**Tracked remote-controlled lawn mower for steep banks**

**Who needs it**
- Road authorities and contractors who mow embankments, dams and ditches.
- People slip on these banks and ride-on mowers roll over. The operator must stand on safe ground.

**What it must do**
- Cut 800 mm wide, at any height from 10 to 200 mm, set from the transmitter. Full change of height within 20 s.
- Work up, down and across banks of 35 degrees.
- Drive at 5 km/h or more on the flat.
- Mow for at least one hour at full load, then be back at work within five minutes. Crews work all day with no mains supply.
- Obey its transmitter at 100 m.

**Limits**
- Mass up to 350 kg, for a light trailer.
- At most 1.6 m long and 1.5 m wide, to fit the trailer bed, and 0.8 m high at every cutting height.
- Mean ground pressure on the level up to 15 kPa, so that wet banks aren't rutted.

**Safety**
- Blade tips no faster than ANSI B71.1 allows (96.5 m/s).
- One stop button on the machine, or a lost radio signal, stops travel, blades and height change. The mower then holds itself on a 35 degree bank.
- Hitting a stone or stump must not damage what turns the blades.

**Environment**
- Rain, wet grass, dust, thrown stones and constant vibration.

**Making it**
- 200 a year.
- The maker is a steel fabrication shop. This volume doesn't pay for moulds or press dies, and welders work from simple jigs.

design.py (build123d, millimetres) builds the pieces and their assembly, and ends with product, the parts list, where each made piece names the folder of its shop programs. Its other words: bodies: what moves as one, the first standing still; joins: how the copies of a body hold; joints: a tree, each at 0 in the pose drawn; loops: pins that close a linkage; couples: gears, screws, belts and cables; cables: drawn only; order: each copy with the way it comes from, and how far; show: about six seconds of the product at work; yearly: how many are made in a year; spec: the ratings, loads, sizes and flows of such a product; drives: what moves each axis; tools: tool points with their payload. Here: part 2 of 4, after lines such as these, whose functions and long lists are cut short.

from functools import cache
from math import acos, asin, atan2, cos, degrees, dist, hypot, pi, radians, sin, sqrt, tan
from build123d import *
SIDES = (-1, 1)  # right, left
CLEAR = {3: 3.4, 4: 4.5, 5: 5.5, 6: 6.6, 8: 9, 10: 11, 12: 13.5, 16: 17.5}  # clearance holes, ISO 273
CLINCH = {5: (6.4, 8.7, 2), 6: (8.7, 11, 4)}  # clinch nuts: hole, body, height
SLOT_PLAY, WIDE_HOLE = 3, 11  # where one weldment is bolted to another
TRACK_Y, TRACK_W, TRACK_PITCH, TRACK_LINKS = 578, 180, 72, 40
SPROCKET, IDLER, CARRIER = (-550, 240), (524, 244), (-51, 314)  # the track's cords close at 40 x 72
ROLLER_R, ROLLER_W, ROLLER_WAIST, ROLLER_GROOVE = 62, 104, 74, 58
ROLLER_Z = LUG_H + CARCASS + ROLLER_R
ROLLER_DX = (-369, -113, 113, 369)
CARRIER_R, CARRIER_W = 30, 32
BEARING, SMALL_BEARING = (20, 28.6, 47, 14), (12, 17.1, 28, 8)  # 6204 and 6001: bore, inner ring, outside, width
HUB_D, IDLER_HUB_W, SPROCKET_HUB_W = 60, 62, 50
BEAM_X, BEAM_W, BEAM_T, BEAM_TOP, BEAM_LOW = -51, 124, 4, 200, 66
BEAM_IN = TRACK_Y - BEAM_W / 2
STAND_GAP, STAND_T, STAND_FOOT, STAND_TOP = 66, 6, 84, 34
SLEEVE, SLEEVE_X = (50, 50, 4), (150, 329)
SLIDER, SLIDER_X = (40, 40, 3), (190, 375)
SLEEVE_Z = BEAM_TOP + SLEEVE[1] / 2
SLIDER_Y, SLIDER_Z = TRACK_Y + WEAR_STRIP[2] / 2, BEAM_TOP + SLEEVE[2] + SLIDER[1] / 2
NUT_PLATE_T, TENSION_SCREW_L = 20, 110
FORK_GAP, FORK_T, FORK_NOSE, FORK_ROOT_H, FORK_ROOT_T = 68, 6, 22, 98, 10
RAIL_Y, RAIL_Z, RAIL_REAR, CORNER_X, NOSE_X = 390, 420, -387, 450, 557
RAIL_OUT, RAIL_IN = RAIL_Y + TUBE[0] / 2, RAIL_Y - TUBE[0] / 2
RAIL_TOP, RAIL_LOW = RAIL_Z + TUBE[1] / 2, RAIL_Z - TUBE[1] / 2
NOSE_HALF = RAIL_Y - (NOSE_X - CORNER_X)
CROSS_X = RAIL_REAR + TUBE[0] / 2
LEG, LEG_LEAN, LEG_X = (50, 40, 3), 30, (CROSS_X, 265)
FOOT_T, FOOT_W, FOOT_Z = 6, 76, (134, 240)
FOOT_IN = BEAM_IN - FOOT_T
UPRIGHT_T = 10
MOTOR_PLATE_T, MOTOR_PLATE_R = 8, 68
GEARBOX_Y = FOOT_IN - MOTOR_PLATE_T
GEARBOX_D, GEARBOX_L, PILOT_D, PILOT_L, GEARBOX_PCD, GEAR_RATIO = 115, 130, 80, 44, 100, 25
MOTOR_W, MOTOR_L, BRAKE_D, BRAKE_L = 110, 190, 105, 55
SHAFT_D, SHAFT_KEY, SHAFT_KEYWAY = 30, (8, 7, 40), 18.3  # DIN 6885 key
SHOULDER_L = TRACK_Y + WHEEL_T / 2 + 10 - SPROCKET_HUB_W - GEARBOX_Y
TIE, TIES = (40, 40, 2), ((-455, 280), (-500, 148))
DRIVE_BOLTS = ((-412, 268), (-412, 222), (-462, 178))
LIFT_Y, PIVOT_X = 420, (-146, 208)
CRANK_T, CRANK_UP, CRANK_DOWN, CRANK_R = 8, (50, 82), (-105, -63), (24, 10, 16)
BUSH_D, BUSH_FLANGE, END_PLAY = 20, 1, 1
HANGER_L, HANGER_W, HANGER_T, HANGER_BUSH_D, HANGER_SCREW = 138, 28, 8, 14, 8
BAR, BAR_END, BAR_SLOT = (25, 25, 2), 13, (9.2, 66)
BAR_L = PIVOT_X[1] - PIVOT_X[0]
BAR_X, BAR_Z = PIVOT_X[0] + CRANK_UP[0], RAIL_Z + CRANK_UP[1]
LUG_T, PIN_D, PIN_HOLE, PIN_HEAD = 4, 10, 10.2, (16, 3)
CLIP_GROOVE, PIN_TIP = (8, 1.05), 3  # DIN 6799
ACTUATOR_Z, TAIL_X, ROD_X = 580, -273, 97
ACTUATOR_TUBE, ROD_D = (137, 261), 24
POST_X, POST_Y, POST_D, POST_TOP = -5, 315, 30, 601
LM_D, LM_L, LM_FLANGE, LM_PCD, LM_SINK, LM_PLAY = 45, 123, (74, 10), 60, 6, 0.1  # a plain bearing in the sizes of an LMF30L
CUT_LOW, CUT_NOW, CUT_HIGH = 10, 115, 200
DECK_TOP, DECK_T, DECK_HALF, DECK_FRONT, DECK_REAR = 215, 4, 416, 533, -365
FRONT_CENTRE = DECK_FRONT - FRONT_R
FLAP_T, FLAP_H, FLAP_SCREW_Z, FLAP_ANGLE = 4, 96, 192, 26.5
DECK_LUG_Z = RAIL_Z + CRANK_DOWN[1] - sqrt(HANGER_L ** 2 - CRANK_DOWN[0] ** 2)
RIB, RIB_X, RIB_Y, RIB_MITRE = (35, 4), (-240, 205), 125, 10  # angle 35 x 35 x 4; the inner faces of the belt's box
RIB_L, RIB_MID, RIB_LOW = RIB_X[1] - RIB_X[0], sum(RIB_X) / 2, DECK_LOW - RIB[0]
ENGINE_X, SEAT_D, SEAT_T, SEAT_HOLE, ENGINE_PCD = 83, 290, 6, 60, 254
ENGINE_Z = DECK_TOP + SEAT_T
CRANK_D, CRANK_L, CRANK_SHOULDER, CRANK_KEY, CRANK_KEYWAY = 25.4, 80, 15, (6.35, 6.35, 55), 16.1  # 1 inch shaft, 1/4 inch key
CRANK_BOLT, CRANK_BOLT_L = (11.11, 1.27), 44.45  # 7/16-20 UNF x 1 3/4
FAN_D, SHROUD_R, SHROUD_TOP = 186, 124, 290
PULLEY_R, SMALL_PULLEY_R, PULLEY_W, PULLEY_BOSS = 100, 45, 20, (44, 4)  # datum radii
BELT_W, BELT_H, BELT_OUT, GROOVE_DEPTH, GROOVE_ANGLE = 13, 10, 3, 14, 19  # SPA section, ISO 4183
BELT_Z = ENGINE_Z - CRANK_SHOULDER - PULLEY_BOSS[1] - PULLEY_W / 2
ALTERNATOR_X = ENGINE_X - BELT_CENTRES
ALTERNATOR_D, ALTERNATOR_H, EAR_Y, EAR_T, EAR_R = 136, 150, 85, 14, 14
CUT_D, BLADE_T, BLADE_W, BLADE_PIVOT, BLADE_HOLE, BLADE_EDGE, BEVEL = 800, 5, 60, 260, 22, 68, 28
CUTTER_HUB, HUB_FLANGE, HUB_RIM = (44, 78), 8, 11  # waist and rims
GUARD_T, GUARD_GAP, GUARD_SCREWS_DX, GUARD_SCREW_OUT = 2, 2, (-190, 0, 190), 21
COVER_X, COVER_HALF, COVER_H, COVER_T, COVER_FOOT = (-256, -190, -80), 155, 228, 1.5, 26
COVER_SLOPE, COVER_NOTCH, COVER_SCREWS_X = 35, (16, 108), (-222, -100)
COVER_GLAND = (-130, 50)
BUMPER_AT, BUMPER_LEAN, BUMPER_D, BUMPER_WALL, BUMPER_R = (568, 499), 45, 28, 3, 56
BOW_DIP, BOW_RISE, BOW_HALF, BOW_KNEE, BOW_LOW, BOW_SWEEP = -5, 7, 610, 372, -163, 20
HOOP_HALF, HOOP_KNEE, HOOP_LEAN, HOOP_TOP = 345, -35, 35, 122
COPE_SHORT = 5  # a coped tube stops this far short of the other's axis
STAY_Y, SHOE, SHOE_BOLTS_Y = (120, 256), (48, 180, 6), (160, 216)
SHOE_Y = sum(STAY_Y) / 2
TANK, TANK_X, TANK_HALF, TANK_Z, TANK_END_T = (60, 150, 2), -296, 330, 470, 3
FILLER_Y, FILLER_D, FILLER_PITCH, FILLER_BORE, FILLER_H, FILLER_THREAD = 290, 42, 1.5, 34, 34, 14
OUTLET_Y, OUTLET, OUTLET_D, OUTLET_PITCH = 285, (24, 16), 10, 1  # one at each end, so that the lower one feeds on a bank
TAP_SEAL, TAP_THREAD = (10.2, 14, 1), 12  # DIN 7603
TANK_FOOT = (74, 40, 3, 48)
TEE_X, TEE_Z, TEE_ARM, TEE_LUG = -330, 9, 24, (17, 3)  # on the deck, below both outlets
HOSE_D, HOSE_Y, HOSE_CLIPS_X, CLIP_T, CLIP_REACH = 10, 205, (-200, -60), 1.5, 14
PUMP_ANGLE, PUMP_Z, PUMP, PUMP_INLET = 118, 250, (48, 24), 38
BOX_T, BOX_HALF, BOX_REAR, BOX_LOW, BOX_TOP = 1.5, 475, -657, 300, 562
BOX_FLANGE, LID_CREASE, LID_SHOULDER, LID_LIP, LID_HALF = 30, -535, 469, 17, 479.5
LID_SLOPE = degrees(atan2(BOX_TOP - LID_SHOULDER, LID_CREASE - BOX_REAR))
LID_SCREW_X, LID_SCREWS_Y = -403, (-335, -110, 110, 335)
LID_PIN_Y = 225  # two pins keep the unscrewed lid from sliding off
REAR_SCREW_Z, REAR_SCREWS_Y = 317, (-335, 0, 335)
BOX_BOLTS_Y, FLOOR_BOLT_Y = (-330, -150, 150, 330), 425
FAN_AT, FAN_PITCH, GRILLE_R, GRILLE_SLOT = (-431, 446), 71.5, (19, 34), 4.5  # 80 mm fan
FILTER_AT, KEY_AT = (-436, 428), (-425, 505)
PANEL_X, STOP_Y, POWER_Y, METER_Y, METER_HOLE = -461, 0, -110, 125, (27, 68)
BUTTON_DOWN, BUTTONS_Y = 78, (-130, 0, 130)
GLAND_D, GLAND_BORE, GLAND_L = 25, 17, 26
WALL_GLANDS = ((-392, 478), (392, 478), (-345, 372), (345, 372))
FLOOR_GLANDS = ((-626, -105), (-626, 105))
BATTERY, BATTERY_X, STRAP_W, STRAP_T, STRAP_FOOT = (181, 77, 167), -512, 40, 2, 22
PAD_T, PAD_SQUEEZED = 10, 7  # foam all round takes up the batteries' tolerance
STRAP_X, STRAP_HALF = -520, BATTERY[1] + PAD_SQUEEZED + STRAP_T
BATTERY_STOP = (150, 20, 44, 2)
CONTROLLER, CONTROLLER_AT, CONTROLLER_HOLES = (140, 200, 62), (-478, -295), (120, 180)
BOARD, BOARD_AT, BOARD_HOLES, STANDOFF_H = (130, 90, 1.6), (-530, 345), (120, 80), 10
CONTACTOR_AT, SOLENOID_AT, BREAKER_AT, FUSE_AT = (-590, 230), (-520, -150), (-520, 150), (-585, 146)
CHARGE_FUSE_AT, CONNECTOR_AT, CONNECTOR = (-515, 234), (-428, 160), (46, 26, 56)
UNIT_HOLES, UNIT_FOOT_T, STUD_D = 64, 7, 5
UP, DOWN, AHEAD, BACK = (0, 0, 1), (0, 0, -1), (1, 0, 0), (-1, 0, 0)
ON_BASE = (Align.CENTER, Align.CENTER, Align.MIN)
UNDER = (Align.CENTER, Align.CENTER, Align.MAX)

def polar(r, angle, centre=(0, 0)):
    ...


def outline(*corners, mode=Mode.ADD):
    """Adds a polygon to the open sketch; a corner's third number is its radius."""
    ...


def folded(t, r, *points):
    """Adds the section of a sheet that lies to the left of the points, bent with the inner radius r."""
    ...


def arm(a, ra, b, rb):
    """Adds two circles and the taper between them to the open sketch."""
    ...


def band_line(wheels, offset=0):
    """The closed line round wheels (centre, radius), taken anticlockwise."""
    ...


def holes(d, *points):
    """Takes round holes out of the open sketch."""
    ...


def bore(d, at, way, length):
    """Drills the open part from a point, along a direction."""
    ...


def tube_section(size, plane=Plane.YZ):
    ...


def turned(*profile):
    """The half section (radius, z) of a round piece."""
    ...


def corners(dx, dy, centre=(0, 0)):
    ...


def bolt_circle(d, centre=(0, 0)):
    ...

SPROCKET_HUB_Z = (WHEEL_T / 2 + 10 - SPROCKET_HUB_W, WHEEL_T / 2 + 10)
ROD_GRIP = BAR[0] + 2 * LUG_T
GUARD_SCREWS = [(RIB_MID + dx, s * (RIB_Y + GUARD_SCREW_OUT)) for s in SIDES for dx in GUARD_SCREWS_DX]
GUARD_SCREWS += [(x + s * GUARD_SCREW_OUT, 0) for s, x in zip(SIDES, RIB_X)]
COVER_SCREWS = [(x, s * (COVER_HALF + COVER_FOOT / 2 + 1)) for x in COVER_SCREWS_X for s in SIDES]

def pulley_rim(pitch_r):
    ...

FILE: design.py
def make_belt_guard():
    """The floor of the belt's box, whose walls are the deck's ribs. It drops over the hub once the bar is off"""
    with BuildPart() as guard:
        with BuildSketch():
            with Locations((RIB_MID, 0)):
                RectangleRounded(RIB_L + 2 * RIB[0], 2 * (RIB_Y + RIB[0]), 10)
            holes(CUTTER_HUB[1] + 2 * GUARD_GAP, (ENGINE_X, 0))
            holes(CLEAR[6], *GUARD_SCREWS)
        extrude(amount=GUARD_T)
    return guard.part


def make_alternator_cover():
    rear, crease, front = COVER_X
    toe, roof, relief = COVER_HALF + COVER_FOOT, COVER_HALF - 2 * COVER_T, crease + 3
    tail = COVER_H - (crease - rear) * tan(radians(COVER_SLOPE))
    with BuildPart() as cover:
        with BuildSketch(Plane.YZ.offset(rear)):
            folded(COVER_T, COVER_T, (toe, COVER_T), (COVER_HALF, COVER_T), (COVER_HALF, COVER_H), (-COVER_HALF, COVER_H), (-COVER_HALF, COVER_T),
                   (-toe, COVER_T))
        extrude(amount=front - rear)
        with BuildSketch(Plane.XZ):
            outline((rear, tail), (crease - 8, COVER_H - 6), (relief, COVER_H - 6), (relief, COVER_H), (rear, COVER_H))
        extrude(amount=toe, both=True, mode=Mode.SUBTRACT)
        with BuildSketch(Plane.XZ):
            folded(COVER_T, COVER_T, (relief, COVER_H), (crease, COVER_H), (rear, tail))
        extrude(amount=roof, both=True)
        with BuildSketch(Plane.XY.offset(COVER_H)):
            outline((front, 4 - roof), (front, roof - 4), (front - COVER_NOTCH[0], COVER_NOTCH[1]), (front - COVER_NOTCH[0], -COVER_NOTCH[1]))
        extrude(amount=-COVER_T, mode=Mode.SUBTRACT)
        for x, y in COVER_SCREWS:
            bore(CLEAR[6], (x, y, 0), UP, COVER_T)
        bore(GLAND_D + 0.5, (COVER_GLAND[0], -COVER_HALF, COVER_GLAND[1]), (0, 1, 0), 2 * COVER_HALF)
    return cover.part


# Bumper

def bow_height(y):
    return BOW_DIP + y * tan(radians(BOW_RISE))


HOOP_WAY = (-sin(radians(HOOP_LEAN)), cos(radians(HOOP_LEAN)))
CROSSING_Y = (HOOP_HALF + (HOOP_KNEE - BOW_DIP) * tan(radians(HOOP_LEAN))) / (1 + tan(radians(BOW_RISE)) * tan(radians(HOOP_LEAN)))
CROSSING = (CROSSING_Y, bow_height(CROSSING_Y))


def both_halves(*points):
    return [(-y, s) for y, s in points[::-1] if y] + list(points)


LOOP_LINE = [(0, BOW_LOW), (BOW_KNEE, BOW_LOW), (BOW_HALF, BOW_LOW + (BOW_HALF - BOW_KNEE) * tan(radians(BOW_SWEEP))),
             (BOW_HALF, bow_height(BOW_HALF)), polar(COPE_SHORT, BOW_RISE, CROSSING)]
BOW_LINE = both_halves((0, BOW_DIP), polar(-COPE_SHORT, BOW_RISE, CROSSING))
HOOP_LINE = both_halves((HOOP_HALF - (HOOP_TOP - HOOP_KNEE) * tan(radians(HOOP_LEAN)), HOOP_TOP), (HOOP_HALF, HOOP_KNEE), (HOOP_HALF, BOW_LOW + COPE_SHORT))
HOOP_COPES = [((s * CROSSING[0], CROSSING[1], 0), (s * HOOP_WAY[0], HOOP_WAY[1], 0)) for s in SIDES]
LOOP_COPES = [((s * HOOP_HALF, BOW_LOW, 0), (-s, 0, 0)) for s in SIDES]


def cope(at, way):
    bore(BUMPER_D, Vector(at) - Vector(way) * BUMPER_D, way, 2 * BUMPER_D)


def bent_tube(points, copes):
    with BuildPart() as tube:
        with BuildLine() as path:
            FilletPolyline(*points, radius=BUMPER_R)
        with BuildSketch(Plane(origin=points[0], z_dir=Vector(points[1]) - Vector(points[0]))):
            Circle(BUMPER_D / 2)
            Circle(BUMPER_D / 2 - BUMPER_WALL, mode=Mode.SUBTRACT)
        sweep(path=path.wire())
        for at, way in copes:
            cope(at, way)
    return tube.part


def make_bumper_loop():
    return bent_tube(LOOP_LINE, HOOP_COPES[1:])


def make_bumper_bow():
    return bent_tube(BOW_LINE, HOOP_COPES)


def make_bumper_hoop():
    return bent_tube(HOOP_LINE, LOOP_COPES)


def stay_top(y):
    """x and z of the bow's axis above a stay."""
    return polar(bow_height(y), 90 + BUMPER_LEAN, BUMPER_AT)


STAY_TURN = degrees(atan2(tan(radians(BOW_RISE)) * sin(radians(BUMPER_LEAN)), 1))
STAY_RISE = degrees(asin(sin(radians(BOW_RISE)) * cos(radians(BUMPER_LEAN))))


def stay_cope(y):
    """The bow's axis as the stay at y meets it."""
    return (0, 0, stay_top(y)[1] - RAIL_TOP - SHOE[2]), (0, *polar(1, STAY_RISE))


def stay_length(y):
    return round(stay_cope(y)[0][2] - COPE_SHORT)


def stay(y):
    with BuildPart() as tube:
        with BuildSketch():
            Circle(BUMPER_D / 2)
            Circle(BUMPER_D / 2 - BUMPER_WALL, mode=Mode.SUBTRACT)
        extrude(amount=stay_length(y))
        cope(*stay_cope(y))
    return tube.part


def make_inner_stay():
    return stay(STAY_Y[0])


def make_outer_stay():
    return stay(STAY_Y[1])


def make_bumper_shoe():
    with BuildPart() as shoe:
        with BuildSketch():
            RectangleRounded(*SHOE[:2], 6)
            with Locations(*[(0, y - SHOE_Y) for y in SHOE_BOLTS_Y]):
                SlotCenterToCenter(SLOT_PLAY, CLEAR[8], rotation=90, mode=Mode.SUBTRACT)
        extrude(amount=SHOE[2])
    return shoe.part


# Fuel tank, 5.4 litres

def make_tank():
    with BuildPart() as tank:
        extrude(tube_section(TANK), TANK_HALF, both=True)
        bore(FILLER_BORE, (FILLER_Y, 0, TANK[1] / 2), DOWN, TANK[2])
        for s in SIDES:
            bore(OUTLET_D, (s * OUTLET_Y, 0, -TANK[1] / 2), UP, TANK[2])
    return tank.part


def make_tank_end():
    with BuildPart() as end:
        with BuildSketch():
            RectangleRounded(*TANK[:2], 2 * TANK[2])
        extrude(amount=TANK_END_T)
    return end.part


def make_tank_foot():
    reach, high, t, width = TANK_FOOT
    with BuildPart() as foot:
        with BuildSketch(Plane.YZ):
            folded(t, t, (0, high), (0, 0), (reach, 0))
        extrude(amount=width / 2, both=True)
        with BuildSketch():
            with Locations((0, RAIL_Y - TANK_HALF - TANK_END_T)):
                SlotCenterToCenter(SLOT_PLAY, CLEAR[8], rotation=90)
        extrude(amount=t, mode=Mode.SUBTRACT)
    return foot.part


def make_filler_neck():
    """M42 x 1.5 for the cap."""
    r, inner, relief = FILLER_D / 2, FILLER_BORE / 2, FILLER_H - FILLER_THREAD
    with BuildPart() as neck:
        revolve(turned((inner, 0), (r, 0), (r, relief - 4), (r - 1.2, relief - 4), (r - 1.2, relief), (r, relief), (r, FILLER_H - 1.2),
                       (r - 1.2, FILLER_H), (inner, FILLER_H)), Axis.Z)
    return neck.part


def make_outlet_boss():
    with BuildPart() as boss:
        r, inner = OUTLET[0] / 2, OUTLET_D / 2
        revolve(turned((inner, 0), (r, 0), (r, OUTLET[1] - 1), (r - 1, OUTLET[1]), (inner, OUTLET[1])), Axis.Z)
    return boss.part


# Electrical box

STUDS = corners(*CONTROLLER_HOLES, CONTROLLER_AT)
STUDS += [(x, y + s * UNIT_HOLES / 2) for x, y in (CONTACTOR_AT, SOLENOID_AT, BREAKER_AT, FUSE_AT, CHARGE_FUSE_AT, CONNECTOR_AT) for s in SIDES]
BOARD_SCREWS = corners(*BOARD_HOLES[::-1], BOARD_AT)
STRAP_BOLTS = [(STRAP_X, s * (STRAP_HALF + STRAP_FOOT / 2 + 2)) for s in SIDES]
FLOOR_BOLTS = [(TIES[0][0], s * FLOOR_BOLT_Y) for s in SIDES]
CLINCH_HOLE, STANDOFF_HOLE = CLINCH[5][0], 4.2


def make_box_tray():
    """Front wall and floor, with a flange for the lid at each edge."""
    top, rear = BOX_TOP - BOX_T, BOX_REAR + BOX_T
    with BuildPart() as tray:
        with BuildSketch(Plane.XZ):
            folded(BOX_T, BOX_T, (rear, BOX_LOW + BOX_FLANGE), (rear, BOX_LOW), (RAIL_REAR, BOX_LOW), (RAIL_REAR, top), (RAIL_REAR - BOX_FLANGE, top))
        extrude(amount=BOX_HALF, both=True)
        with BuildSketch(Plane.XY.offset(BOX_LOW)):
            for d, points in ((STUD_D, STUDS), (STANDOFF_HOLE, BOARD_SCREWS), (CLINCH_HOLE, STRAP_BOLTS),
                              (WIDE_HOLE, FLOOR_BOLTS), (GLAND_D + 0.5, FLOOR_GLANDS)):
                with Locations(*points):
                    Circle(d / 2)
        extrude(amount=BOX_T, mode=Mode.SUBTRACT)
        with BuildSketch(Plane.YZ.offset(RAIL_REAR)):
            for d, points in ((WIDE_HOLE, [(y, RAIL_Z) for y in BOX_BOLTS_Y]), (GLAND_D + 0.5, WALL_GLANDS)):
                with Locations(*points):
                    Circle(d / 2)
        extrude(amount=-BOX_T, mode=Mode.SUBTRACT)
        for y in LID_SCREWS_Y:
            bore(CLINCH_HOLE, (LID_SCREW_X, y, top), DOWN, BOX_T)
        for s in SIDES:
            bore(CLEAR[6], (LID_SCREW_X, s * LID_PIN_Y, top), DOWN, BOX_T)
        for y in REAR_SCREWS_Y:
            bore(CLINCH_HOLE, (rear, y, REAR_SCREW_Z), AHEAD, BOX_T)
    return tray.part


def wall_outline():
    """The end walls follow the inside of the lid."""
    top, rear, lean = BOX_TOP - BOX_T, BOX_REAR + BOX_T, radians(LID_SLOPE)
    outline((RAIL_REAR, BOX_LOW, 3), (RAIL_REAR, top - 2, 1.5), (LID_CREASE + 3.5 * tan(lean / 2), top - 2, 3),
            (rear + 2, LID_SHOULDER - 3.5 * tan(pi / 4 - lean / 2), 3), (rear + 2, BOX_LOW, 1.5))


def grille(centre):
    for r in GRILLE_R:
        gap = degrees((GRILLE_SLOT + 5) / r) / 2
        for a in range(0, 360, 90):
            SlotArc(CenterArc(centre, r, a + gap, 90 - 2 * gap, mode=Mode.PRIVATE), GRILLE_SLOT, mode=Mode.SUBTRACT)
    holes(10, centre)
    holes(CLEAR[4], *corners(FAN_PITCH, FAN_PITCH, centre))


def make_right_wall():
    with BuildPart() as wall:
        with BuildSketch():
            wall_outline()
            grille(FAN_AT)
        extrude(amount=BOX_T / 2, both=True)
    return wall.part


def make_left_wall():
    with BuildPart() as wall:
        with BuildSketch():
            wall_outline()
            grille(FILTER_AT)
            holes(22.3, KEY_AT)
        extrude(amount=BOX_T / 2, both=True)
    return wall.part


SLOPE_WAY = (-sin(radians(LID_SLOPE)), 0, cos(radians(LID_SLOPE)))
BUTTON_X, BUTTON_Z = polar(BUTTON_DOWN, 180 + LID_SLOPE, (LID_CREASE, BOX_TOP))


def make_lid():
    """Top, slope and back in one sheet, each with a lip that laps over the end walls."""
    line = [(RAIL_REAR + 2, BOX_TOP), (LID_CREASE, BOX_TOP), (BOX_REAR, LID_SHOULDER), (BOX_REAR, BOX_LOW)]
    turns = [0, LID_SLOPE, 90 - LID_SLOPE, 0]
    flat = LID_HALF - 2 * BOX_T
    with BuildPart() as lid:
        with BuildSketch(Plane.XZ):
            folded(BOX_T, BOX_T, *line)
        extrude(amount=flat, both=True)
        for a, b, *ends in zip(line, line[1:], turns, turns[1:]):
            length, (first, last) = dist(a, b), (tan(radians(turn / 2)) for turn in ends)
            start, end = (2 * BOX_T * k + bool(k) * 0.5 for k in (first, last))
            face = Plane(origin=(a[0], 0, a[1]), x_dir=(b[0] - a[0], 0, b[1] - a[1]), z_dir=(b[1] - a[1], 0, a[0] - b[0]))
            with BuildPart(mode=Mode.PRIVATE) as lips:
                with BuildSketch(Plane.YZ):
                    folded(BOX_T, BOX_T, (LID_HALF, -LID_LIP), (LID_HALF, 0), (flat - 1, 0))
                extrude(amount=length)
                with BuildSketch(Plane.XZ):
                    deep = LID_LIP - 2 * BOX_T
                    outline((start, 0), (length - end, 0), (length - end, -2 * BOX_T), (length - end - deep * last, -LID_LIP),
                            (start + deep * first, -LID_LIP), (start, -2 * BOX_T))
                extrude(amount=-LID_HALF, mode=Mode.INTERSECT)
                mirror(about=Plane.XZ)
            add(face.location * lips.part)
        for y in LID_SCREWS_Y:
            bore(CLEAR[6], (LID_SCREW_X, y, BOX_TOP), DOWN, BOX_T)
        for s in SIDES:
            bore(STUD_D, (LID_SCREW_X, s * LID_PIN_Y, BOX_TOP), DOWN, BOX_T)
        for y in REAR_SCREWS_Y:
            bore(CLEAR[6], (BOX_REAR, y, REAR_SCREW_Z), AHEAD, BOX_T)
        for y in (STOP_Y, POWER_Y):
            bore(22.3, (PANEL_X, y, BOX_TOP), DOWN, BOX_T)
        for y in BUTTONS_Y:
            bore(19.2, (BUTTON_X, y, BUTTON_Z), -Vector(SLOPE_WAY), 2 * BOX_T)
        with Locations((PANEL_X, METER_Y, BOX_TOP)):
            Box(*METER_HOLE, BOX_T, align=UNDER, mode=Mode.SUBTRACT)
    return lid.part


STRAP_H = BATTERY[2] + PAD_SQUEEZED + STRAP_T
STRAP_LINE = both_halves((STRAP_HALF - STRAP_T / 2, STRAP_H - STRAP_T / 2), (STRAP_HALF - STRAP_T / 2, STRAP_T / 2), (STRAP_HALF + STRAP_FOOT, STRAP_T / 2))
STRAP_R = 2 * STRAP_T


def make_battery_strap():
    with BuildPart() as strap:
        with BuildLine() as path:
            FilletPolyline(*STRAP_LINE, radius=STRAP_R)
        with BuildSketch(Plane.YZ.offset(STRAP_LINE[0][0])):
            with Locations((STRAP_T / 2, 0)):
                Rectangle(STRAP_T, STRAP_W)
        sweep(path=path.wire())
        for _, y in STRAP_BOLTS:
            bore(CLEAR[5], (y, 0, 0), (0, 1, 0), STRAP_T)
    return strap.part


def make_battery_stop():
    length, foot, high, t = BATTERY_STOP
    with BuildPart() as stop:
        with BuildSketch(Plane.YZ):
            folded(t, t, (0, high), (0, 0), (foot, 0))
        extrude(amount=length / 2, both=True)
    return stop.part


def make_battery_pad():
    with BuildPart() as pad:
        with BuildSketch():
            RectangleRounded(STRAP_W, 2 * BATTERY[1] - 6, 2)
        extrude(amount=PAD_T)
    return pad.part


def make_relay_board():
    with BuildPart() as board:
        with BuildSketch():
            Rectangle(*BOARD[:2])
            holes(3.2, *corners(*BOARD_HOLES))
        extrude(amount=BOARD[2])
    return board.part


# Bought units

def cylinder(d, low, high, at=(0, 0), plane=Plane.XY, mode=Mode.ADD):
    """Adds a round boss to the open part, from low to high along the plane's normal."""
    with Locations(plane.location * Pos(*at, low)):
        Cylinder(d / 2, high - low, align=ON_BASE, mode=mode)


def block(x, y, z, r=0, mode=Mode.ADD):
    """Adds a block between pairs of limits to the open part, its upright edges rounded by r."""
    solid = Solid.make_box(x[1] - x[0], y[1] - y[0], z[1] - z[0], Plane((x[0], y[0], z[0])))
    add(solid.fillet(r, solid.edges().filter_by(Axis.Z)) if r else solid, mode=mode)


def about(size, centre=0):
    return centre - size / 2, centre + size / 2


MOTOR_END = -GEARBOX_L - MOTOR_L
SHAFT_END = SHOULDER_L + SPROCKET_HUB_W - 1
KEY_Z = SHOULDER_L + SPROCKET_HUB_W / 2


def make_gearbox():
    """Two planetary stages. The long nose holds the outer of two taper roller bearings and the lip seal, close to the sprocket"""
    with BuildPart() as gearbox:
        cylinder(GEARBOX_D, 20 - GEARBOX_L, 0)
        block(about(MOTOR_W), about(MOTOR_W), (-GEARBOX_L, 20 - GEARBOX_L), 14)
        cylinder(PILOT_D, 0, PILOT_L)
        chamfer(edges().sort_by(Axis.Z)[-1], 1)
        cylinder(40.1, -40, PILOT_L, mode=Mode.SUBTRACT)
        cylinder(90.4, -70.2, -39.8, mode=Mode.SUBTRACT)
        cylinder(19.1, -GEARBOX_L, -70, mode=Mode.SUBTRACT)
        for x, y in bolt_circle(GEARBOX_PCD):
            bore(10, (x, y, 0), DOWN, 20)
    return gearbox.part


def key_floor(size, shaft_d):
    return shaft_d / 2 - size[1] / 2 - 0.5


def key_seat(size, shaft_d, z):
    """Mills a keyseat on the +x side of the open part."""
    with BuildSketch(Plane.YZ.offset(key_floor(size, shaft_d))) as seat:
        with Locations((0, z)):
            SlotOverall(size[2], size[0], rotation=90)
    extrude(seat.sketch, size[1], mode=Mode.SUBTRACT)


def make_output_shaft():
    """The planet carrier and its keyed shaft"""
    with BuildPart() as shaft:
        revolve(turned((0, -70), (45, -70), (45, -40), (20, -40), (20, SHOULDER_L), (SHAFT_D / 2 - 0.02, SHOULDER_L),
                       (SHAFT_D / 2 - 0.02, SHAFT_END - 1), (SHAFT_D / 2 - 1, SHAFT_END), (0, SHAFT_END)), Axis.Z)
        bore(10, (0, 0, SHAFT_END), DOWN, 28)
        key_seat(SHAFT_KEY, SHAFT_D, KEY_Z)
    return shaft.part


def make_motor_stator():
    with BuildPart() as motor:
        block(about(MOTOR_W), about(MOTOR_W), (MOTOR_END, -GEARBOX_L), 18)
        block((-MOTOR_W / 2 - 16, -MOTOR_W / 2), about(40), (MOTOR_END + 6, MOTOR_END + 46), 4)
        cylinder(61, MOTOR_END + 22, -GEARBOX_L - 22, mode=Mode.SUBTRACT)
        cylinder(19.1, MOTOR_END, -GEARBOX_L, mode=Mode.SUBTRACT)
    return motor.part


def make_motor_rotor():
    """Magnet rotor, with the sun gear on one end and the brake disc on the other"""
    with BuildPart() as rotor:
        cylinder(19, MOTOR_END - 28, -70.5)
        cylinder(60, MOTOR_END + 22.2, -GEARBOX_L - 22.2)
        cylinder(76, MOTOR_END - 20, MOTOR_END - 12)
    return rotor.part


def make_motor_brake():
    """Spring-applied, released by 24 V or, for towing, by the lever on its end"""
    with BuildPart() as brake:
        cylinder(BRAKE_D, MOTOR_END - BRAKE_L, MOTOR_END)
        fillet(edges().sort_by(Axis.Z)[0], 5)
        block((-62, 10), about(16), (MOTOR_END - BRAKE_L - 6, MOTOR_END - BRAKE_L), 6)
        cylinder(20, MOTOR_END - 30, MOTOR_END, mode=Mode.SUBTRACT)
        cylinder(78, MOTOR_END - 20.2, MOTOR_END - 11.8, mode=Mode.SUBTRACT)
    return brake.part


ACTUATOR_L = ROD_X - TAIL_X
ACTUATOR_MOTOR = (68, -10, 62, 92)  # x, z, diameter, reach
HOUSING_SOCKETS, HOUSING_SCREWS, SWITCH_BOX_HALF = ((40, -22), (90, -20), (90, 16)), ((115, -17), (115, -30), (128, -30)), 20


def make_actuator_housing():
    """Worm housing, in two halves. The tail pin is the origin, and the motor lies on the +y side."""
    with BuildPart() as housing:
        with BuildSketch(Plane.XZ):
            outline((30, -30, 4), (30, 30, 4), (88, 30, 6), (100, 14, 4), (100, -28, 4), (88, -36, 6), (42, -36, 6))
        extrude(amount=26, both=True)
        fillet(faces().filter_by(Axis.Y).edges(), 3)
        cylinder(46, 90, ACTUATOR_TUBE[0], plane=Plane.YZ)
        block((98, ACTUATOR_TUBE[0]), about(2 * SWITCH_BOX_HALF), (-36, 0), 3)
        cylinder(ROD_D + 0.2, 100, ACTUATOR_TUBE[0], plane=Plane.YZ, mode=Mode.SUBTRACT)
        for at in HOUSING_SOCKETS:
            cylinder(7, 20, 26, at, Plane.XZ, Mode.SUBTRACT)
    return housing.part


def make_actuator_tail():
    with BuildPart() as tail:
        block((22, 30), about(40), about(48), 2)
        for at in corners(30, 38):
            cylinder(7, 19, 22, at, Plane.YZ)
        with BuildSketch(Plane.XZ):
            outline((22, -11), (22, 11), (-11, 11, 10), (-11, -11, 10))
            holes(PIN_HOLE, (0, 0))
        extrude(amount=BAR[0] / 2, both=True)
        block((-12, 21.5), about(UPRIGHT_T + END_PLAY), about(24), mode=Mode.SUBTRACT)
    return tail.part


def make_actuator_motor():
    """The can, and its end cap with the bearing's boss and two tie screws."""
    r, end = ACTUATOR_MOTOR[2] / 2, ACTUATOR_MOTOR[3] - 26
    with BuildPart() as motor:
        revolve(turned((0, 0), (r - 8, 0), (r - 8, 4), (r, 4), (r, end - 6), (r - 1, end - 6), (r - 1, end - 5), (r, end - 5), (r, end, 2),
                       (12, end), (10, end + 5), (0, end + 5)), Axis.Z)
        for s in SIDES:
            cylinder(6, end, end + 2, (s * (r - 8), 0))
    return motor.part


def make_screw_head(d, h):
    """What shows of a screw in a bought unit."""
    with BuildPart() as head:
        revolve(turned((0, 0), (d / 2, 0), (d / 2, h, h / 2), (0, h)), Axis.Z)
        hexagon(0.4 * d, h / 2, h, Mode.SUBTRACT)
    return head.part


def make_actuator_tube():
    with BuildPart() as tube:
        with BuildSketch(Plane.YZ.offset(ACTUATOR_TUBE[0])):
            outline((-20, -28, 3), (20, -28, 3), (20, 20, 19), (-20, 20, 19))
            holes(ROD_D + 0.2, (0, 0))
        extrude(amount=ACTUATOR_TUBE[1] - ACTUATOR_TUBE[0] - 4)
        with BuildSketch(Plane.YZ.offset(ACTUATOR_TUBE[1] - 4)):
            outline((-22, -30, 4), (22, -30, 4), (22, 22, 21), (-22, 22, 21))
            holes(ROD_D + 0.2, (0, 0))
        extrude(amount=4)
    return tube.part


def make_actuator_rod():
    """Tube on the lead screw's nut; the rod pin is the origin."""
    with BuildPart() as rod:
        cylinder(ROD_D, -184, 11, plane=Plane.YZ)
        chamfer(edges().sort_by(Axis.X)[-1], 1)
        bore(PIN_HOLE, (0, -ROD_D, 0), (0, 1, 0), 2 * ROD_D)
    return rod.part


def make_linear_bearing():
    """Its liner rocks in the housing, so it follows a post that leans; the four hangers keep the deck level."""
    with BuildPart() as bearing:
        cylinder(LM_D, LM_FLANGE[1] - LM_L, 0)
        chamfer(edges().sort_by(Axis.Z)[0], 1)
        cylinder(LM_FLANGE[0], 0, LM_FLANGE[1])
        bore(POST_D + LM_PLAY, (0, 0, LM_FLANGE[1]), DOWN, LM_L)
        for x, y in bolt_circle(LM_PCD):
            bore(CLEAR[6], (x, y, 0), UP, LM_FLANGE[1])
            bore(11, (x, y, LM_FLANGE[1]), DOWN, LM_SINK)
    return bearing.part


BLOCK_TOP, SHROUD_NOSE = 178, (264, 92)
SHROUD_TAPER = degrees(atan2(SHROUD_R - 1 - SHROUD_NOSE[1], SHROUD_NOSE[0]))
SHROUD_SCREWS = ((110, 194), (228, 191))  # along the side, and high


def make_engine_block():
    """Crankcase, finned cylinder, carburettor, starter and oil filler tube; the origin is the crankshaft's place on the mounting face."""
    with BuildPart() as engine:
        cylinder(236, 0, 30)
        for at in bolt_circle(ENGINE_PCD):
            cylinder(30, 0, 30, at)
        block((-112, 122), about(214), (30, BLOCK_TOP), 60)
        block((110, 232), about(104), (58, 156), 10)
        for x in range(130, 226, 13):
            block((x, x + 4), about(150), (44, 170))
        block((232, 258), about(116), (56, 158), 10)
        block((50, 112), (100, 168), (96, 150), 12)
        cylinder(44, 62, 96, (80, 140))
        cylinder(70, 48, BLOCK_TOP, (34, -132))
        block((8, 60), (-132, -100), (60, 120))
        cylinder(22, 30, 232, (-61, -138))
        block((-76, -46), (-138, -80), (30, 50))
        cylinder(35.2, 0, BLOCK_TOP, mode=Mode.SUBTRACT)
        cylinder(120, 60, 130, mode=Mode.SUBTRACT)
        for x, y in bolt_circle(ENGINE_PCD):
            bore(10, (x, y, 0), UP, 26)
    return engine.part


def make_engine_shroud():
    r, (nose, cheek) = SHROUD_R, SHROUD_NOSE
    with BuildPart() as shroud:
        with BuildSketch(Plane.XY.offset(BLOCK_TOP)):
            arm((0, 0), r, (nose - 96, 0), 96)
            outline((0, -r + 1), (nose, -cheek, 34), (nose, cheek, 34), (0, r - 1))
        extrude(amount=SHROUD_TOP - BLOCK_TOP)
        with BuildSketch(Plane.XZ):
            outline((-r - 5, BLOCK_TOP), (nose + 5, BLOCK_TOP), (nose + 5, 228), (178, SHROUD_TOP - 3, 210), (-r - 5, SHROUD_TOP - 3))
        extrude(amount=r + 5, both=True, mode=Mode.INTERSECT)
        seams = [e for e in edges().filter_by(GeomType.LINE) if abs(e.center().Y) < 1 and e.center().X < nose - 1]
        fillet([e for e in edges() if e.bounding_box().min.Z > BLOCK_TOP + 1 and e not in seams], 16)
        with BuildPart(mode=Mode.ADD):
            with BuildSketch(Plane.XY.offset(BLOCK_TOP)):
                Circle(FAN_D / 2 + 15)
                outline((0, -94), (nose - 22, -62, 20), (nose - 22, 62, 20), (0, 94))
            extrude(amount=SHROUD_TOP - BLOCK_TOP)
            with BuildSketch(Plane.XZ):
                outline((-r, 220), (nose + 5, 220), (nose + 5, 232), (180, SHROUD_TOP, 210), (-r, SHROUD_TOP))
            extrude(amount=r, both=True, mode=Mode.INTERSECT)
        with BuildPart(mode=Mode.ADD):
            cylinder(96, BLOCK_TOP, 222, (34, -124))
            fillet(edges().sort_by(Axis.Z)[-1], 12)
        with BuildSketch(Plane.XY.offset(BLOCK_TOP)):
            Circle(r + 3)
            outline((0, -r - 2), (nose - 1, -cheek - 3, 30), (nose - 1, cheek + 3, 30), (0, r + 2))
        extrude(amount=5)
        cylinder(FAN_D, BLOCK_TOP, SHROUD_TOP, mode=Mode.SUBTRACT)
    return shroud.part


def make_head_baffle():
    """The sheet that closes the shroud in front of the cylinder head."""
    with BuildPart() as baffle:
        with BuildSketch(Plane.YZ.offset(SHROUD_NOSE[0])):
            with Locations((0, BLOCK_TOP + 8)):
                RectangleRounded(2 * SHROUD_NOSE[1] - 8, 52, 6)
        extrude(amount=2)
    return baffle.part


def make_fuel_pump():
    """On the shroud's side, with its inlet pointing down."""
    d, h = PUMP
    with BuildPart() as pump:
        revolve(turned((0, 0), (d / 2, 0), (d / 2, h - 8), (d / 2 - 6, h - 8), (d / 2 - 6, h, 4), (0, h)), Axis.Z)
        cylinder(8, 0, PUMP_INLET, (0, h / 2), Plane.XZ)
    return pump.part


def make_fan_ring():
    r = FAN_D / 2
    with BuildPart() as ring:
        revolve(turned((r, 0), (r + 14, 0), (r + 13, 9, 5), (r, 9, 3)), Axis.Z)
    return ring.part


def make_fan_screen():
    with BuildPart() as screen:
        with BuildSketch():
            Circle(FAN_D / 2)
            Circle(FAN_D / 2 - 4, mode=Mode.SUBTRACT)
            Circle(24)
            with PolarLocations(0, 12, angular_range=180):
                Rectangle(FAN_D - 4, 2.5)
        extrude(amount=4)
    return screen.part


CRANK_KEY_Z = -CRANK_SHOULDER - 3 - CRANK_KEY[2] / 2


def make_crankshaft():
    """With its flywheel and cooling fan"""
    r = CRANK_D / 2 - 0.02
    with BuildPart() as crank:
        revolve(turned((0, -CRANK_L), (r - 1, -CRANK_L), (r, 1 - CRANK_L), (r, -CRANK_SHOULDER), (17.5, -CRANK_SHOULDER), (17.5, 60.3), (58, 60.3), (58, 129.7),
                       (17.5, 129.7), (17.5, BLOCK_TOP + 4), (88, BLOCK_TOP + 4), (88, 236), (30, 236), (24, 270), (0, 270)), Axis.Z)
        with PolarLocations(0, 12):
            block((44, 88), about(3), (236, 276))
        bore(CRANK_BOLT[0], (0, 0, -CRANK_L), UP, 36)
        key_seat(CRANK_KEY, CRANK_D, CRANK_KEY_Z)
    return crank.part


def make_air_box():
    with BuildPart() as box:
        with BuildSketch(Plane.XY.offset(150)):
            outline((52, 124, 10), (226, 108, 10), (226, 204, 26), (52, 216, 16))
        extrude(amount=112)
        fillet(faces().sort_by(Axis.Z)[-1].edges(), 8)
        for x in (100, 184):
            cylinder(14, 262, 268, (x, 168))
            cylinder(34, 268, 274, (x, 168))
            block(about(40, x), about(7, 168), (268, 280), 3)
    return box.part


def make_silencer():
    """The can, its pipe and the wire guard round it."""
    y, z = -178, 104
    with BuildPart() as silencer:
        with BuildSketch(Plane.YZ.offset(128)):
            with Locations((y, z)):
                RectangleRounded(112, 92, 34)
        extrude(amount=150)
        fillet(faces().filter_by(Axis.X).edges(), 12)
        cylinder(30, 58, 126, (242, z), Plane.XZ)
        for x in range(122, 290, 40):
            with BuildSketch(Plane.YZ.offset(x)):
                with Locations((y, z)):
                    RectangleRounded(132, 112, 42)
                    RectangleRounded(126, 106, 39, mode=Mode.SUBTRACT)
            extrude(amount=3)
        for dy, dz in ((-20, 54.5), (20, 54.5), (-64.5, 0), (-52.5, 42.5), (52.5, 42.5), (-52.5, -42.5), (0, -54.5)):
            block((123, 284), about(3.6, y + dy), about(3.6, z + dz))
        block((200, 208), about(12, y), (z - 54, z))
    return silencer.part


def make_oil_cap():
    with BuildPart() as cap:
        revolve(turned((0, 0), (21, 0), (21, 18, 5), (0, 20)), Axis.Z)
    return cap.part


def make_ignition_module():
    with BuildPart() as module:
        block((-112, -88), (-104, -66), (BLOCK_TOP + 36, 262), 2)
        cylinder(2 * SHROUD_R, BLOCK_TOP, 262, mode=Mode.SUBTRACT)
    return module.part

def make_alternator():
    """With its regulator"""
    r = ALTERNATOR_D / 2
    with BuildPart() as alternator:
        revolve(turned((8.55, 0), (r - 6, 0), (r, 10), (r, ALTERNATOR_H - 36), (r - 8, ALTERNATOR_H - 30), (r - 8, ALTERNATOR_H, 8), (0, ALTERNATOR_H),
                       (0, 120), (8.55, 120), (8.55, 100.2), (45, 100.2), (45, 29.8), (8.55, 29.8)), Axis.Z)
        block(about(2 * EAR_R), (r - 12, EAR_Y + EAR_R), (0, EAR_T), 6)
        block(about(2 * EAR_R), (-EAR_Y - EAR_R, 12 - r), (0, EAR_T), 6)
        for s in SIDES:
            bore(CLEAR[10], (0, s * EAR_Y, 0), UP, EAR_T)
            cylinder(12, ALTERNATOR_H, ALTERNATOR_H + 12, (-20, s * 30))
    return alternator.part


def make_alternator_rotor():
    """With its pulley"""
    z = BELT_Z - DECK_TOP
    with BuildPart() as rotor:
        revolve(turned((0, z - PULLEY_W / 2), *[(r, z + h) for r, h in pulley_rim(SMALL_PULLEY_R)], (8.5, z + PULLEY_W / 2),
                       (8.5, 30), (44.5, 30), (44.5, 100), (8.5, 100), (8.5, 119), (0, 119)), Axis.Z)
    return rotor.part


def make_belt():
    wheels = [((0, 0), PULLEY_R), ((ALTERNATOR_X - ENGINE_X, 0), SMALL_PULLEY_R)]
    inner = BELT_W / 2 - BELT_H * tan(radians(GROOVE_ANGLE))
    rims = ((BELT_OUT, -BELT_W / 2), (BELT_OUT - BELT_H, -inner), (BELT_OUT - BELT_H, inner), (BELT_OUT, BELT_W / 2))
    with BuildPart() as belt:
        extrude(Face(band_line(wheels, BELT_OUT)), BELT_W / 2, both=True)
        for (a, low), (b, high) in zip(rims, rims[1:]):
            draft = -degrees(atan2(b - a, high - low))
            extrude(Face(Pos(0, 0, low) * band_line(wheels, a)), high - low, dir=UP, taper=draft, mode=Mode.SUBTRACT)
    return belt.part


def make_fuel_cap():
    with BuildPart() as cap:
        revolve(turned((FILLER_D / 2, -12), (31, -12), (31, 4, 4), (20, 12, 10), (0, 12), (0, 0), (FILLER_D / 2, 0)), Axis.Z)
        block(about(56), about(10), (0, 17), 4)
        cylinder(18, 12, 22)
        block(about(22), about(4), (22, 38))
    return cap.part


def make_fuel_tap():
    with BuildPart() as tap:
        cylinder(OUTLET_D, -TAP_THREAD, 0)
        block(about(17), about(17), (0, 22), 3)
        cylinder(8, 8, 30, (0, 14), Plane.YZ)
        block(about(5), (8, 24), (4, 20))
        bore(5, (0, 0, -TAP_THREAD), UP, TAP_THREAD + 16)
        bore(5, (0, 0, 14), AHEAD, 30)
    return tap.part


def make_fuel_tee():
    reach, t = TEE_LUG
    with BuildPart() as tee:
        block((-reach - 8, 6), about(16), (0, t), 4)
        block(about(12), about(16), (0, TEE_Z + 6), 2)
        cylinder(8, -TEE_ARM, TEE_ARM, (0, TEE_Z), Plane.XZ)
        cylinder(8, 0, TEE_ARM, (0, TEE_Z), Plane.YZ)
        bore(5, (0, -TEE_ARM, TEE_Z), (0, 1, 0), 2 * TEE_ARM)
        bore(5, (0, 0, TEE_Z), AHEAD, TEE_ARM)
        bore(CLEAR[6], (-reach, 0, 0), UP, t)
    return tee.part


def make_hose_clip():
    r = HOSE_D / 2 + CLIP_T
    with BuildPart() as clip:
        cylinder(2 * r, -6, 6, (0, r), Plane.YZ)
        block(about(12), (1, CLIP_REACH + 7), (0, CLIP_T))
        cylinder(HOSE_D, -6, 6, (0, r), Plane.YZ, Mode.SUBTRACT)
        bore(CLEAR[6], (0, CLIP_REACH, 0), UP, CLIP_T)
    return clip.part


def make_battery():
    with BuildPart() as battery:
        block(about(BATTERY[0]), about(BATTERY[1]), (0, BATTERY[2]), 4)
        for s in SIDES:
            cylinder(12, BATTERY[2], BATTERY[2] + 6, (BATTERY[0] / 2 - 14, s * 24))
    return battery.part


def make_controller():
    """Finned case, with its terminals along the back"""
    x, y, h = CONTROLLER
    with BuildPart() as controller:
        block(about(x), about(y), (0, UNIT_FOOT_T), 6)
        block(about(x), about(y - 40), (0, h - 14), 6)
        for fin in range(-50, 51, 10):
            block(about(3, fin), about(y - 56), (h - 14, h))
        block((-x / 2 - 14, -x / 2), about(y - 52), (14, 38), 2)
        for at in corners(*CONTROLLER_HOLES):
            bore(CLEAR[STUD_D], (*at, 0), UP, UNIT_FOOT_T)
    return controller.part


def footed():
    """The foot that contactor, solenoid, breaker, fuse holders and connector stand on."""
    block(about(30), about(UNIT_HOLES + 14), (0, UNIT_FOOT_T), 5)
    for s in SIDES:
        bore(CLEAR[STUD_D], (0, s * UNIT_HOLES / 2, 0), UP, UNIT_FOOT_T)


def make_contactor():
    with BuildPart() as contactor:
        footed()
        cylinder(50, 0, 62)
        for s in SIDES:
            cylinder(8, 62, 76, (0, s * 13))
    return contactor.part


def make_solenoid():
    with BuildPart() as solenoid:
        footed()
        cylinder(38, 0, 40)
        block(about(42), about(46), (40, 56), 6)
        for s in SIDES:
            cylinder(6, 56, 74, (0, s * 13))
    return solenoid.part


def make_breaker():
    with BuildPart() as breaker:
        footed()
        block(about(74), about(48), (0, 34), 4)
        block(about(22), about(10), (34, 42), 2)
        for s in SIDES:
            cylinder(6, 34, 48, (s * 27, 0))
    return breaker.part


def make_fuse_holder():
    with BuildPart() as holder:
        footed()
        block(about(22), about(46), (0, 22), 3)
        block(about(6), about(19), (22, 30))
        for s in SIDES:
            cylinder(4, 22, 30, (0, s * 17))
    return holder.part


def make_charge_fuse():
    with BuildPart() as holder:
        footed()
        block(about(28), about(48), (0, 24), 3)
        block(about(16), about(18), (24, 34), 2)
        for s in SIDES:
            cylinder(8, 24, 40, (0, s * 17))
    return holder.part


def make_lid_connector():
    """The socket, with the lid's plug latched in it"""
    x, y, h = CONNECTOR
    with BuildPart() as connector:
        footed()
        block(about(x), about(y), (0, h - 18), 3)
        block(about(x - 4), about(y - 6), (h - 18, h), 2)
        block(about(10), (-y / 2 - 3, 0), (h - 26, h - 4))
    return connector.part


def make_receiver():
    with BuildPart() as receiver:
        block(about(30), about(52), (0, 15), 3)
        block(about(24), (14, 24), (15, 19))
    return receiver.part


def make_fan():
    with BuildPart() as fan:
        block(about(80), about(80), (0, 25), 4)
        cylinder(76, 0, 25, mode=Mode.SUBTRACT)
        cylinder(30, 2, 25)
        with PolarLocations(0, 7):
            block((14, 39), about(8), (10, 13))
        for x, y in corners(FAN_PITCH, FAN_PITCH):
            bore(4, (x, y, 0), UP, 25)
    return fan.part


def make_air_filter():
    with BuildPart() as guard:
        block(about(88), about(88), (0, 10), 6)
        block(about(70), about(60), (8, 10), 4, Mode.SUBTRACT)
        for x in range(-30, 31, 10):
            block(about(6, x), about(56), (0, 10), mode=Mode.SUBTRACT)
        for x, y in corners(FAN_PITCH, FAN_PITCH):
            bore(4, (x, y, 0), UP, 9)
    return guard.part


def panel_switch(thread, depth, *head, contacts=(0,)):
    """A switch for a round panel hole: its head's section, the threaded barrel and two terminals for each contact."""
    with BuildPart() as switch:
        revolve(turned((0, -depth), (thread / 2, -depth), (thread / 2, 0), *head), Axis.Z)
        for s, y in [(s, y) for s in SIDES for y in contacts]:
            block(about(1, s * 4), about(4, y), (-depth - 8, -depth))
    return switch.part


def make_stop_button():
    return panel_switch(22, 40, (14.5, 0), (14.5, 8), (11, 8), (11, 13), (15, 13), (15, 25, 5), (0, 27), contacts=(-5, 5))


def make_power_button():
    return panel_switch(22, 30, (14, 0), (13, 2.5), (9, 2.5), (9, 2), (0, 2))


def make_push_button():
    return panel_switch(19, 26, (11.5, 0), (10.5, 2.5), (7.5, 2.5), (7.5, 4), (0, 4))


def make_key_switch():
    return panel_switch(22, 34, (19, 0), (18, 7, 3), (10, 8), (9, 14, 2), (0, 14))


def make_voltmeter():
    w, length = METER_HOLE[0] - 0.3, METER_HOLE[1] - 0.3
    with BuildPart() as meter:
        block(about(w + 7), about(length + 5), (0, 2.5), 2)
        block(about(w - 4), about(length - 10), (2, 2.5), mode=Mode.SUBTRACT)
        block(about(w), about(length), (-22, 0))
        with BuildSketch(Plane.YZ):
            outline((-length / 2 - 0.7, -BOX_T), (length / 2 + 0.7, -BOX_T), (length / 2, -8), (-length / 2, -8))
        extrude(amount=5, both=True)
        for s in SIDES:
            block(about(w), about(2, s * (length / 2 - 2.2)), (-22, -0.5), mode=Mode.SUBTRACT)
    return meter.part


def make_gland():
    r = GLAND_D / 2
    with BuildPart() as gland:
        revolve(turned((GLAND_BORE / 2, -9), (r, -9), (r, 0), (r + 1, 0), (r + 1, GLAND_L, 4), (GLAND_BORE / 2, GLAND_L)), Axis.Z)
        hexagon(GLAND_D + 5, 0, 5)
        hexagon(GLAND_D + 5, 10, 19)
        bore(GLAND_BORE, (0, 0, 0), UP, GLAND_L)
    return gland.part


# Standard parts

HEX = {5: (8, 3.5, 4.7, 6.2), 6: (10, 4, 5.2, 7), 8: (13, 5.3, 6.8, 9.2), 10: (16, 6.4, 8.4, 11.4), 12: (18, 7.5, 10.8, 14.4), 16: (24, 10, 14.8, 19.6),
       CRANK_BOLT[0]: (15.9, 7)}  # across flats, and the heights of head, nut and lock nut
BUTTON_HEAD = {3: (5.6, 2.4), 4: (7.6, 2.2), 5: (9.5, 2.75), 6: (10.5, 3.3), 8: (14, 4.4), 10: (17.5, 5.5)}
CAP_HEAD = {6: (10, 5), 10: (16, 8), 16: (24, 14)}


def hexagon(flats, low, high, mode=Mode.ADD):
    with BuildSketch(Plane.XY.offset(low)) as section:
        RegularPolygon(flats / 2, 6, major_radius=False)
    extrude(section.sketch, high - low, mode=mode)


def shank(d, length):
    return [(0, -length), (d / 2 - d / 12, -length), (d / 2, d / 12 - length), (d / 2, 0)]


@cache
def make_hex_bolt(d, length):
    with BuildPart() as bolt:
        revolve(turned(*shank(d, length), (0, 0)), Axis.Z)
        hexagon(HEX[d][0], 0, HEX[d][1])
    return bolt.part


@cache
def make_cap_screw(d, length):
    r = CAP_HEAD[d][0] / 2
    with BuildPart() as screw:
        revolve(turned(*shank(d, length), (r, 0), (r, 0.9 * d), (r - 0.1 * d, d), (0, d)), Axis.Z)
        hexagon(CAP_HEAD[d][1], 0.45 * d, d, Mode.SUBTRACT)
    return screw.part


@cache
def make_button_screw(d, length):
    r, h = BUTTON_HEAD[d][0] / 2, BUTTON_HEAD[d][1]
    with BuildPart() as screw:
        revolve(turned(*shank(d, length), (r, 0), (r, 0.15 * h), (0.72 * r, 0.8 * h, 0.4 * r), (0.42 * r, h), (0, h)), Axis.Z)
        hexagon(0.6 * d, 0.35 * h, h, Mode.SUBTRACT)
    return screw.part


def make_cup_bolt():
    """M10 x 35. Its square neck slides in the deck's slot and can't turn there."""
    with BuildPart() as bolt:
        revolve(turned(*shank(10, 35), (11.9, 0), (11.9, 1), (7, 5.4, 8), (0, 5.4)), Axis.Z)
        block(about(10.2), about(10.2), (0.4 - DECK_T, 0), 1)
    return bolt.part


@cache
def make_nut(d, lock=True):
    flats, _, h, top = HEX[d]
    with BuildPart() as nut:
        hexagon(flats, 0, h)
        if lock:
            cylinder(0.92 * flats, h, top)
        bore(d, (0, 0, 0), UP, top)
    return nut.part


@cache
def make_panel_nut(d):
    with BuildPart() as nut:
        hexagon(d + 4, 0, 4)
        bore(d, (0, 0, 0), UP, 4)
    return nut.part


@cache
def make_ring(inside, outside, h):
    """A washer, a standoff or a bearing's ring."""
    with BuildPart() as ring:
        cylinder(outside, 0, h)
        bore(inside, (0, 0, 0), UP, h)
    return ring.part


@cache
def make_clinch_nut(d):
    hole, body, h = CLINCH[d]
    with BuildPart() as nut:
        cylinder(body, 0, h)
        cylinder(hole, -0.9, 0)
        bore(d, (0, 0, -0.9), UP, h + 1)
    return nut.part


def make_stud():
    with BuildPart() as stud:
        cylinder(STUD_D, 0, 16)
        chamfer(edges().sort_by(Axis.Z)[-1], 0.6)
    return stud.part


def make_clip():
    with BuildPart() as clip:
        add(make_ring(CLIP_GROOVE[0], 16, 1))
        block((0, 8), about(6.5), (0, 1), mode=Mode.SUBTRACT)
    return clip.part


def make_key(size):
    with BuildPart() as key:
        with BuildSketch():
            SlotOverall(size[2], size[0])
        extrude(amount=size[1])
    return key.part


# Where each copy stands. Of a pair, the right one comes first.

def stand(at, way=UP, x_dir=None):
    """A place whose z axis points along way."""
    return Location(Plane(origin=at, z_dir=way, x_dir=x_dir or (AHEAD if abs(way[0]) < 1e-9 else (0, 1, 0) if abs(way[1]) < 1e-9 else UP)))


def upright_at(x, y, z):
    """The place of a plate that is drawn as seen from the right."""
    return stand((x, y, z), (0, -1, 0))


def plates(y, *points):
    return [upright_at(x, s * y, z) for s in SIDES for x, z in points]


def outward(y, *points, way=1):
    """Places on both sides at y from the middle, facing out, or in with way = -1."""
    return [stand((x, s * y, z), (0, s * way, 0)) for s in SIDES for x, z in points]


def both_ends(half, *points, way=1):
    """Places half to each side of both tracks' middles, facing away from them."""
    return [stand((x, s * TRACK_Y + e * half, z), (0, e * way, 0)) for s in SIDES for x, z in points for e in SIDES]


def level(z, points, way=UP):
    return [stand((x, y, z), way) for x, y in points]


def shifted(places, z, flip=False):
    return [p * Pos(0, 0, z) * Rot(180 * flip, 0, 0) for p in places]


def pair(x, y):
    return [(x, -y), (x, y)]


ROLLERS = [(BEAM_X + dx, ROLLER_Z) for dx in ROLLER_DX]
PIVOTS = [(x, RAIL_Z) for x in PIVOT_X]
UPPER_PINS = [(x + CRANK_UP[0], BAR_Z) for x in PIVOT_X]
LOWER_PINS = [(x + CRANK_DOWN[0], RAIL_Z + CRANK_DOWN[1]) for x in PIVOT_X]
DECK_PINS = [(x, DECK_LUG_Z) for x in PIVOT_X]
TAIL, ROD_END = (TAIL_X, ACTUATOR_Z), (ROD_X, ACTUATOR_Z)
POSTS = pair(POST_X, POST_Y)
CRANK_OUT = LIFT_Y + CRANK_T / 2
HANGER_Y = CRANK_OUT + BUSH_FLANGE + HANGER_T / 2
HANGER_LEAN = degrees(atan2(DECK_LUG_Z - LOWER_PINS[0][1], -CRANK_DOWN[0]))
ENGINE = Pos(ENGINE_X, 0, ENGINE_Z)
BUMPER = stand((BUMPER_AT[0], 0, BUMPER_AT[1]), (cos(radians(BUMPER_LEAN)), 0, sin(radians(BUMPER_LEAN))), (0, 1, 0))
DRIVES = outward(GEARBOX_Y, SPROCKET)
ACTUATORS = [Pos(TAIL_X, s * LIFT_Y, ACTUATOR_Z) * Rot(180 * (s > 0), 0, 0) for s in SIDES]  # the left one is turned over, so both motors lie inboard
BLADES = [Pos(ENGINE_X, 0, CUT_NOW) * Rot(0, 0, turn) * Pos(BLADE_PIVOT, 0, 0) for turn in (0, 180)]
PUMP_AT = ENGINE * Rot(0, 0, PUMP_ANGLE) * stand((SHROUD_R, 0, PUMP_Z), AHEAD)
FRONT_BANDS = [Pos(FRONT_CENTRE, 0, FLAP_SCREW_Z)]
SLEEVES = [Pos(SLEEVE_X[0], s * TRACK_Y, SLEEVE_Z) for s in SIDES]
WALL_IN, WALL_OUT = BOX_HALF, BOX_HALF + BOX_T
LARGE_WASHER, WASHER_6, WASHER_10, POST_WASHER = (10.5, 30, 2.5), (6.4, 12, 1.6), (10.5, 20, 2), (17, 40, 6)
HUB_WASHER, CRANK_WASHER, WASHER_8, WIDE_WASHER = (10.5, 40, 4), (11.5, 46, 6), (8.4, 16, 1.6), (8.4, 24, 2)

AT = {
    "Rail": [Pos(RAIL_REAR, s * RAIL_Y, RAIL_Z) * Rot(180 * (s < 0), 0, 0) * Rot(180, 0, 0) for s in SIDES],
    "Corner": [Pos((CORNER_X + NOSE_X) / 2, s * (RAIL_Y + NOSE_HALF) / 2, RAIL_Z) * Rot(0, 0, 90 + s * 45) for s in SIDES],
    "Nose": [Pos(NOSE_X, 0, RAIL_Z) * Rot(0, 0, 90)],
    "Cross tube": [Pos(CROSS_X, 0, RAIL_Z) * Rot(0, 0, 90)],
    "Leg": [stand((x, s * RAIL_Y, RAIL_LOW), (0, *polar(1, 90 - s * (90 - LEG_LEAN))), (0, *polar(1, s * LEG_LEAN - 90))) for s in SIDES for x in LEG_X],
    "Front foot": plates(BEAM_IN - FOOT_T / 2, (LEG_X[1], sum(FOOT_Z) / 2)),
    "Rear foot": plates(BEAM_IN - FOOT_T / 2, (CROSS_X, BEAM_TOP)),
    "Beam": [Pos(BEAM_X, s * TRACK_Y, ROLLER_Z) * Rot(0, 0, 180 * (s < 0)) for s in SIDES],
    "Stand": [upright_at(CARRIER[0], s * TRACK_Y + e * (STAND_GAP + STAND_T) / 2, CARRIER[1]) for s in SIDES for e in SIDES],
    "Sleeve": SLEEVES,
    "Nut plate": [stand(p.position, BACK) for p in SLEEVES],
    "Upright": plates(LIFT_Y, TAIL),

    "Track": plates(TRACK_Y, (0, 0)),
    "Roller": outward(TRACK_Y, *ROLLERS),
    "Roller axle": outward(TRACK_Y, *ROLLERS),
    "Roller inner ring": both_ends(ROLLER_W / 2 - BEARING[3], *ROLLERS),
    "Roller washer": both_ends(BEAM_W / 2, *ROLLERS),
    "Carrier roller": outward(TRACK_Y, CARRIER),
    "Carrier inner ring": both_ends(CARRIER_W / 2 - SMALL_BEARING[3], CARRIER),
    "Carrier washer": both_ends(STAND_GAP / 2 + STAND_T, CARRIER),
    "Idler": outward(TRACK_Y, IDLER),
    "Idler inner ring": both_ends(IDLER_HUB_W / 2 - BEARING[3], IDLER),
    "Idler washer": both_ends(FORK_GAP / 2 + FORK_T, IDLER),
    "Slider": [Pos(SLIDER_X[0], s * SLIDER_Y, SLIDER_Z) for s in SIDES],
    "Wear strip": [stand(Vector(sum(SLIDER_X) / 2 - 12, s * SLIDER_Y, SLIDER_Z) + Vector(way) * SLIDER[0] / 2, way) for s in SIDES for way in (UP, (0, -s, 0))],
    "Slider cap": [stand((SLIDER_X[0], s * SLIDER_Y, SLIDER_Z), BACK) for s in SIDES],
    "Fork root": [stand((SLIDER_X[1], s * TRACK_Y, IDLER[1] + FORK_NOSE - FORK_ROOT_H / 2), AHEAD) for s in SIDES],
    "Fork cheek": [upright_at(IDLER[0], s * TRACK_Y + e * (FORK_GAP + FORK_T) / 2, IDLER[1]) for s in SIDES for e in SIDES],
    "Tension screw": [stand((SLIDER_X[0] - FORK_T - TENSION_SCREW_L, s * TRACK_Y, SLEEVE_Z), BACK) for s in SIDES],
    "Tension nut": [stand((SLEEVE_X[0] - NUT_PLATE_T, s * TRACK_Y, SLEEVE_Z), BACK) for s in SIDES],

    "Motor plate": plates(GEARBOX_Y + MOTOR_PLATE_T / 2, SPROCKET),
    "Tie": [Pos(x, 0, z) * Rot(0, 0, 90) for x, z in TIES],
    "Carrier bolt": outward(BEAM_IN, *DRIVE_BOLTS),
    "Carrier nut": outward(GEARBOX_Y, *DRIVE_BOLTS, way=-1),
    "Gearbox screw": outward(FOOT_IN, *bolt_circle(GEARBOX_PCD, SPROCKET)),
    "Sprocket key": [p * stand((key_floor(SHAFT_KEY, SHAFT_D), 0, KEY_Z), AHEAD, UP) for p in DRIVES],
    "Sprocket": outward(TRACK_Y, SPROCKET),
    "Sprocket washer": outward(TRACK_Y + SPROCKET_HUB_Z[1], SPROCKET),

    "Crank": plates(LIFT_Y, *PIVOTS),
    "Crank bush": outward(RAIL_OUT, *PIVOTS),
    "Pivot nut": outward(RAIL_IN, *PIVOTS, way=-1),
    "Hanger": [p * Rot(0, 0, HANGER_LEAN) * Pos(HANGER_L / 2, 0, 0) for p in plates(HANGER_Y, *LOWER_PINS)],
    "Hanger bush": outward(CRANK_OUT, *LOWER_PINS) + outward(CRANK_OUT, *DECK_PINS),
    "Bar": [Pos(BAR_X + BAR_L / 2, s * LIFT_Y, BAR_Z) for s in SIDES],
    "Bar lug": [upright_at(ROD_X, s * LIFT_Y + e * (BAR[0] + LUG_T) / 2, ACTUATOR_Z) for s in SIDES for e in SIDES],
    "Short pin": outward(LIFT_Y + BAR[0] / 2, *UPPER_PINS) + outward(LIFT_Y + BAR[0] / 2, TAIL),
    "Long pin": outward(LIFT_Y + ROD_GRIP / 2, ROD_END),
    "Actuator motor": [p * stand((ACTUATOR_MOTOR[0], 26, ACTUATOR_MOTOR[1]), (0, 1, 0)) for p in ACTUATORS],
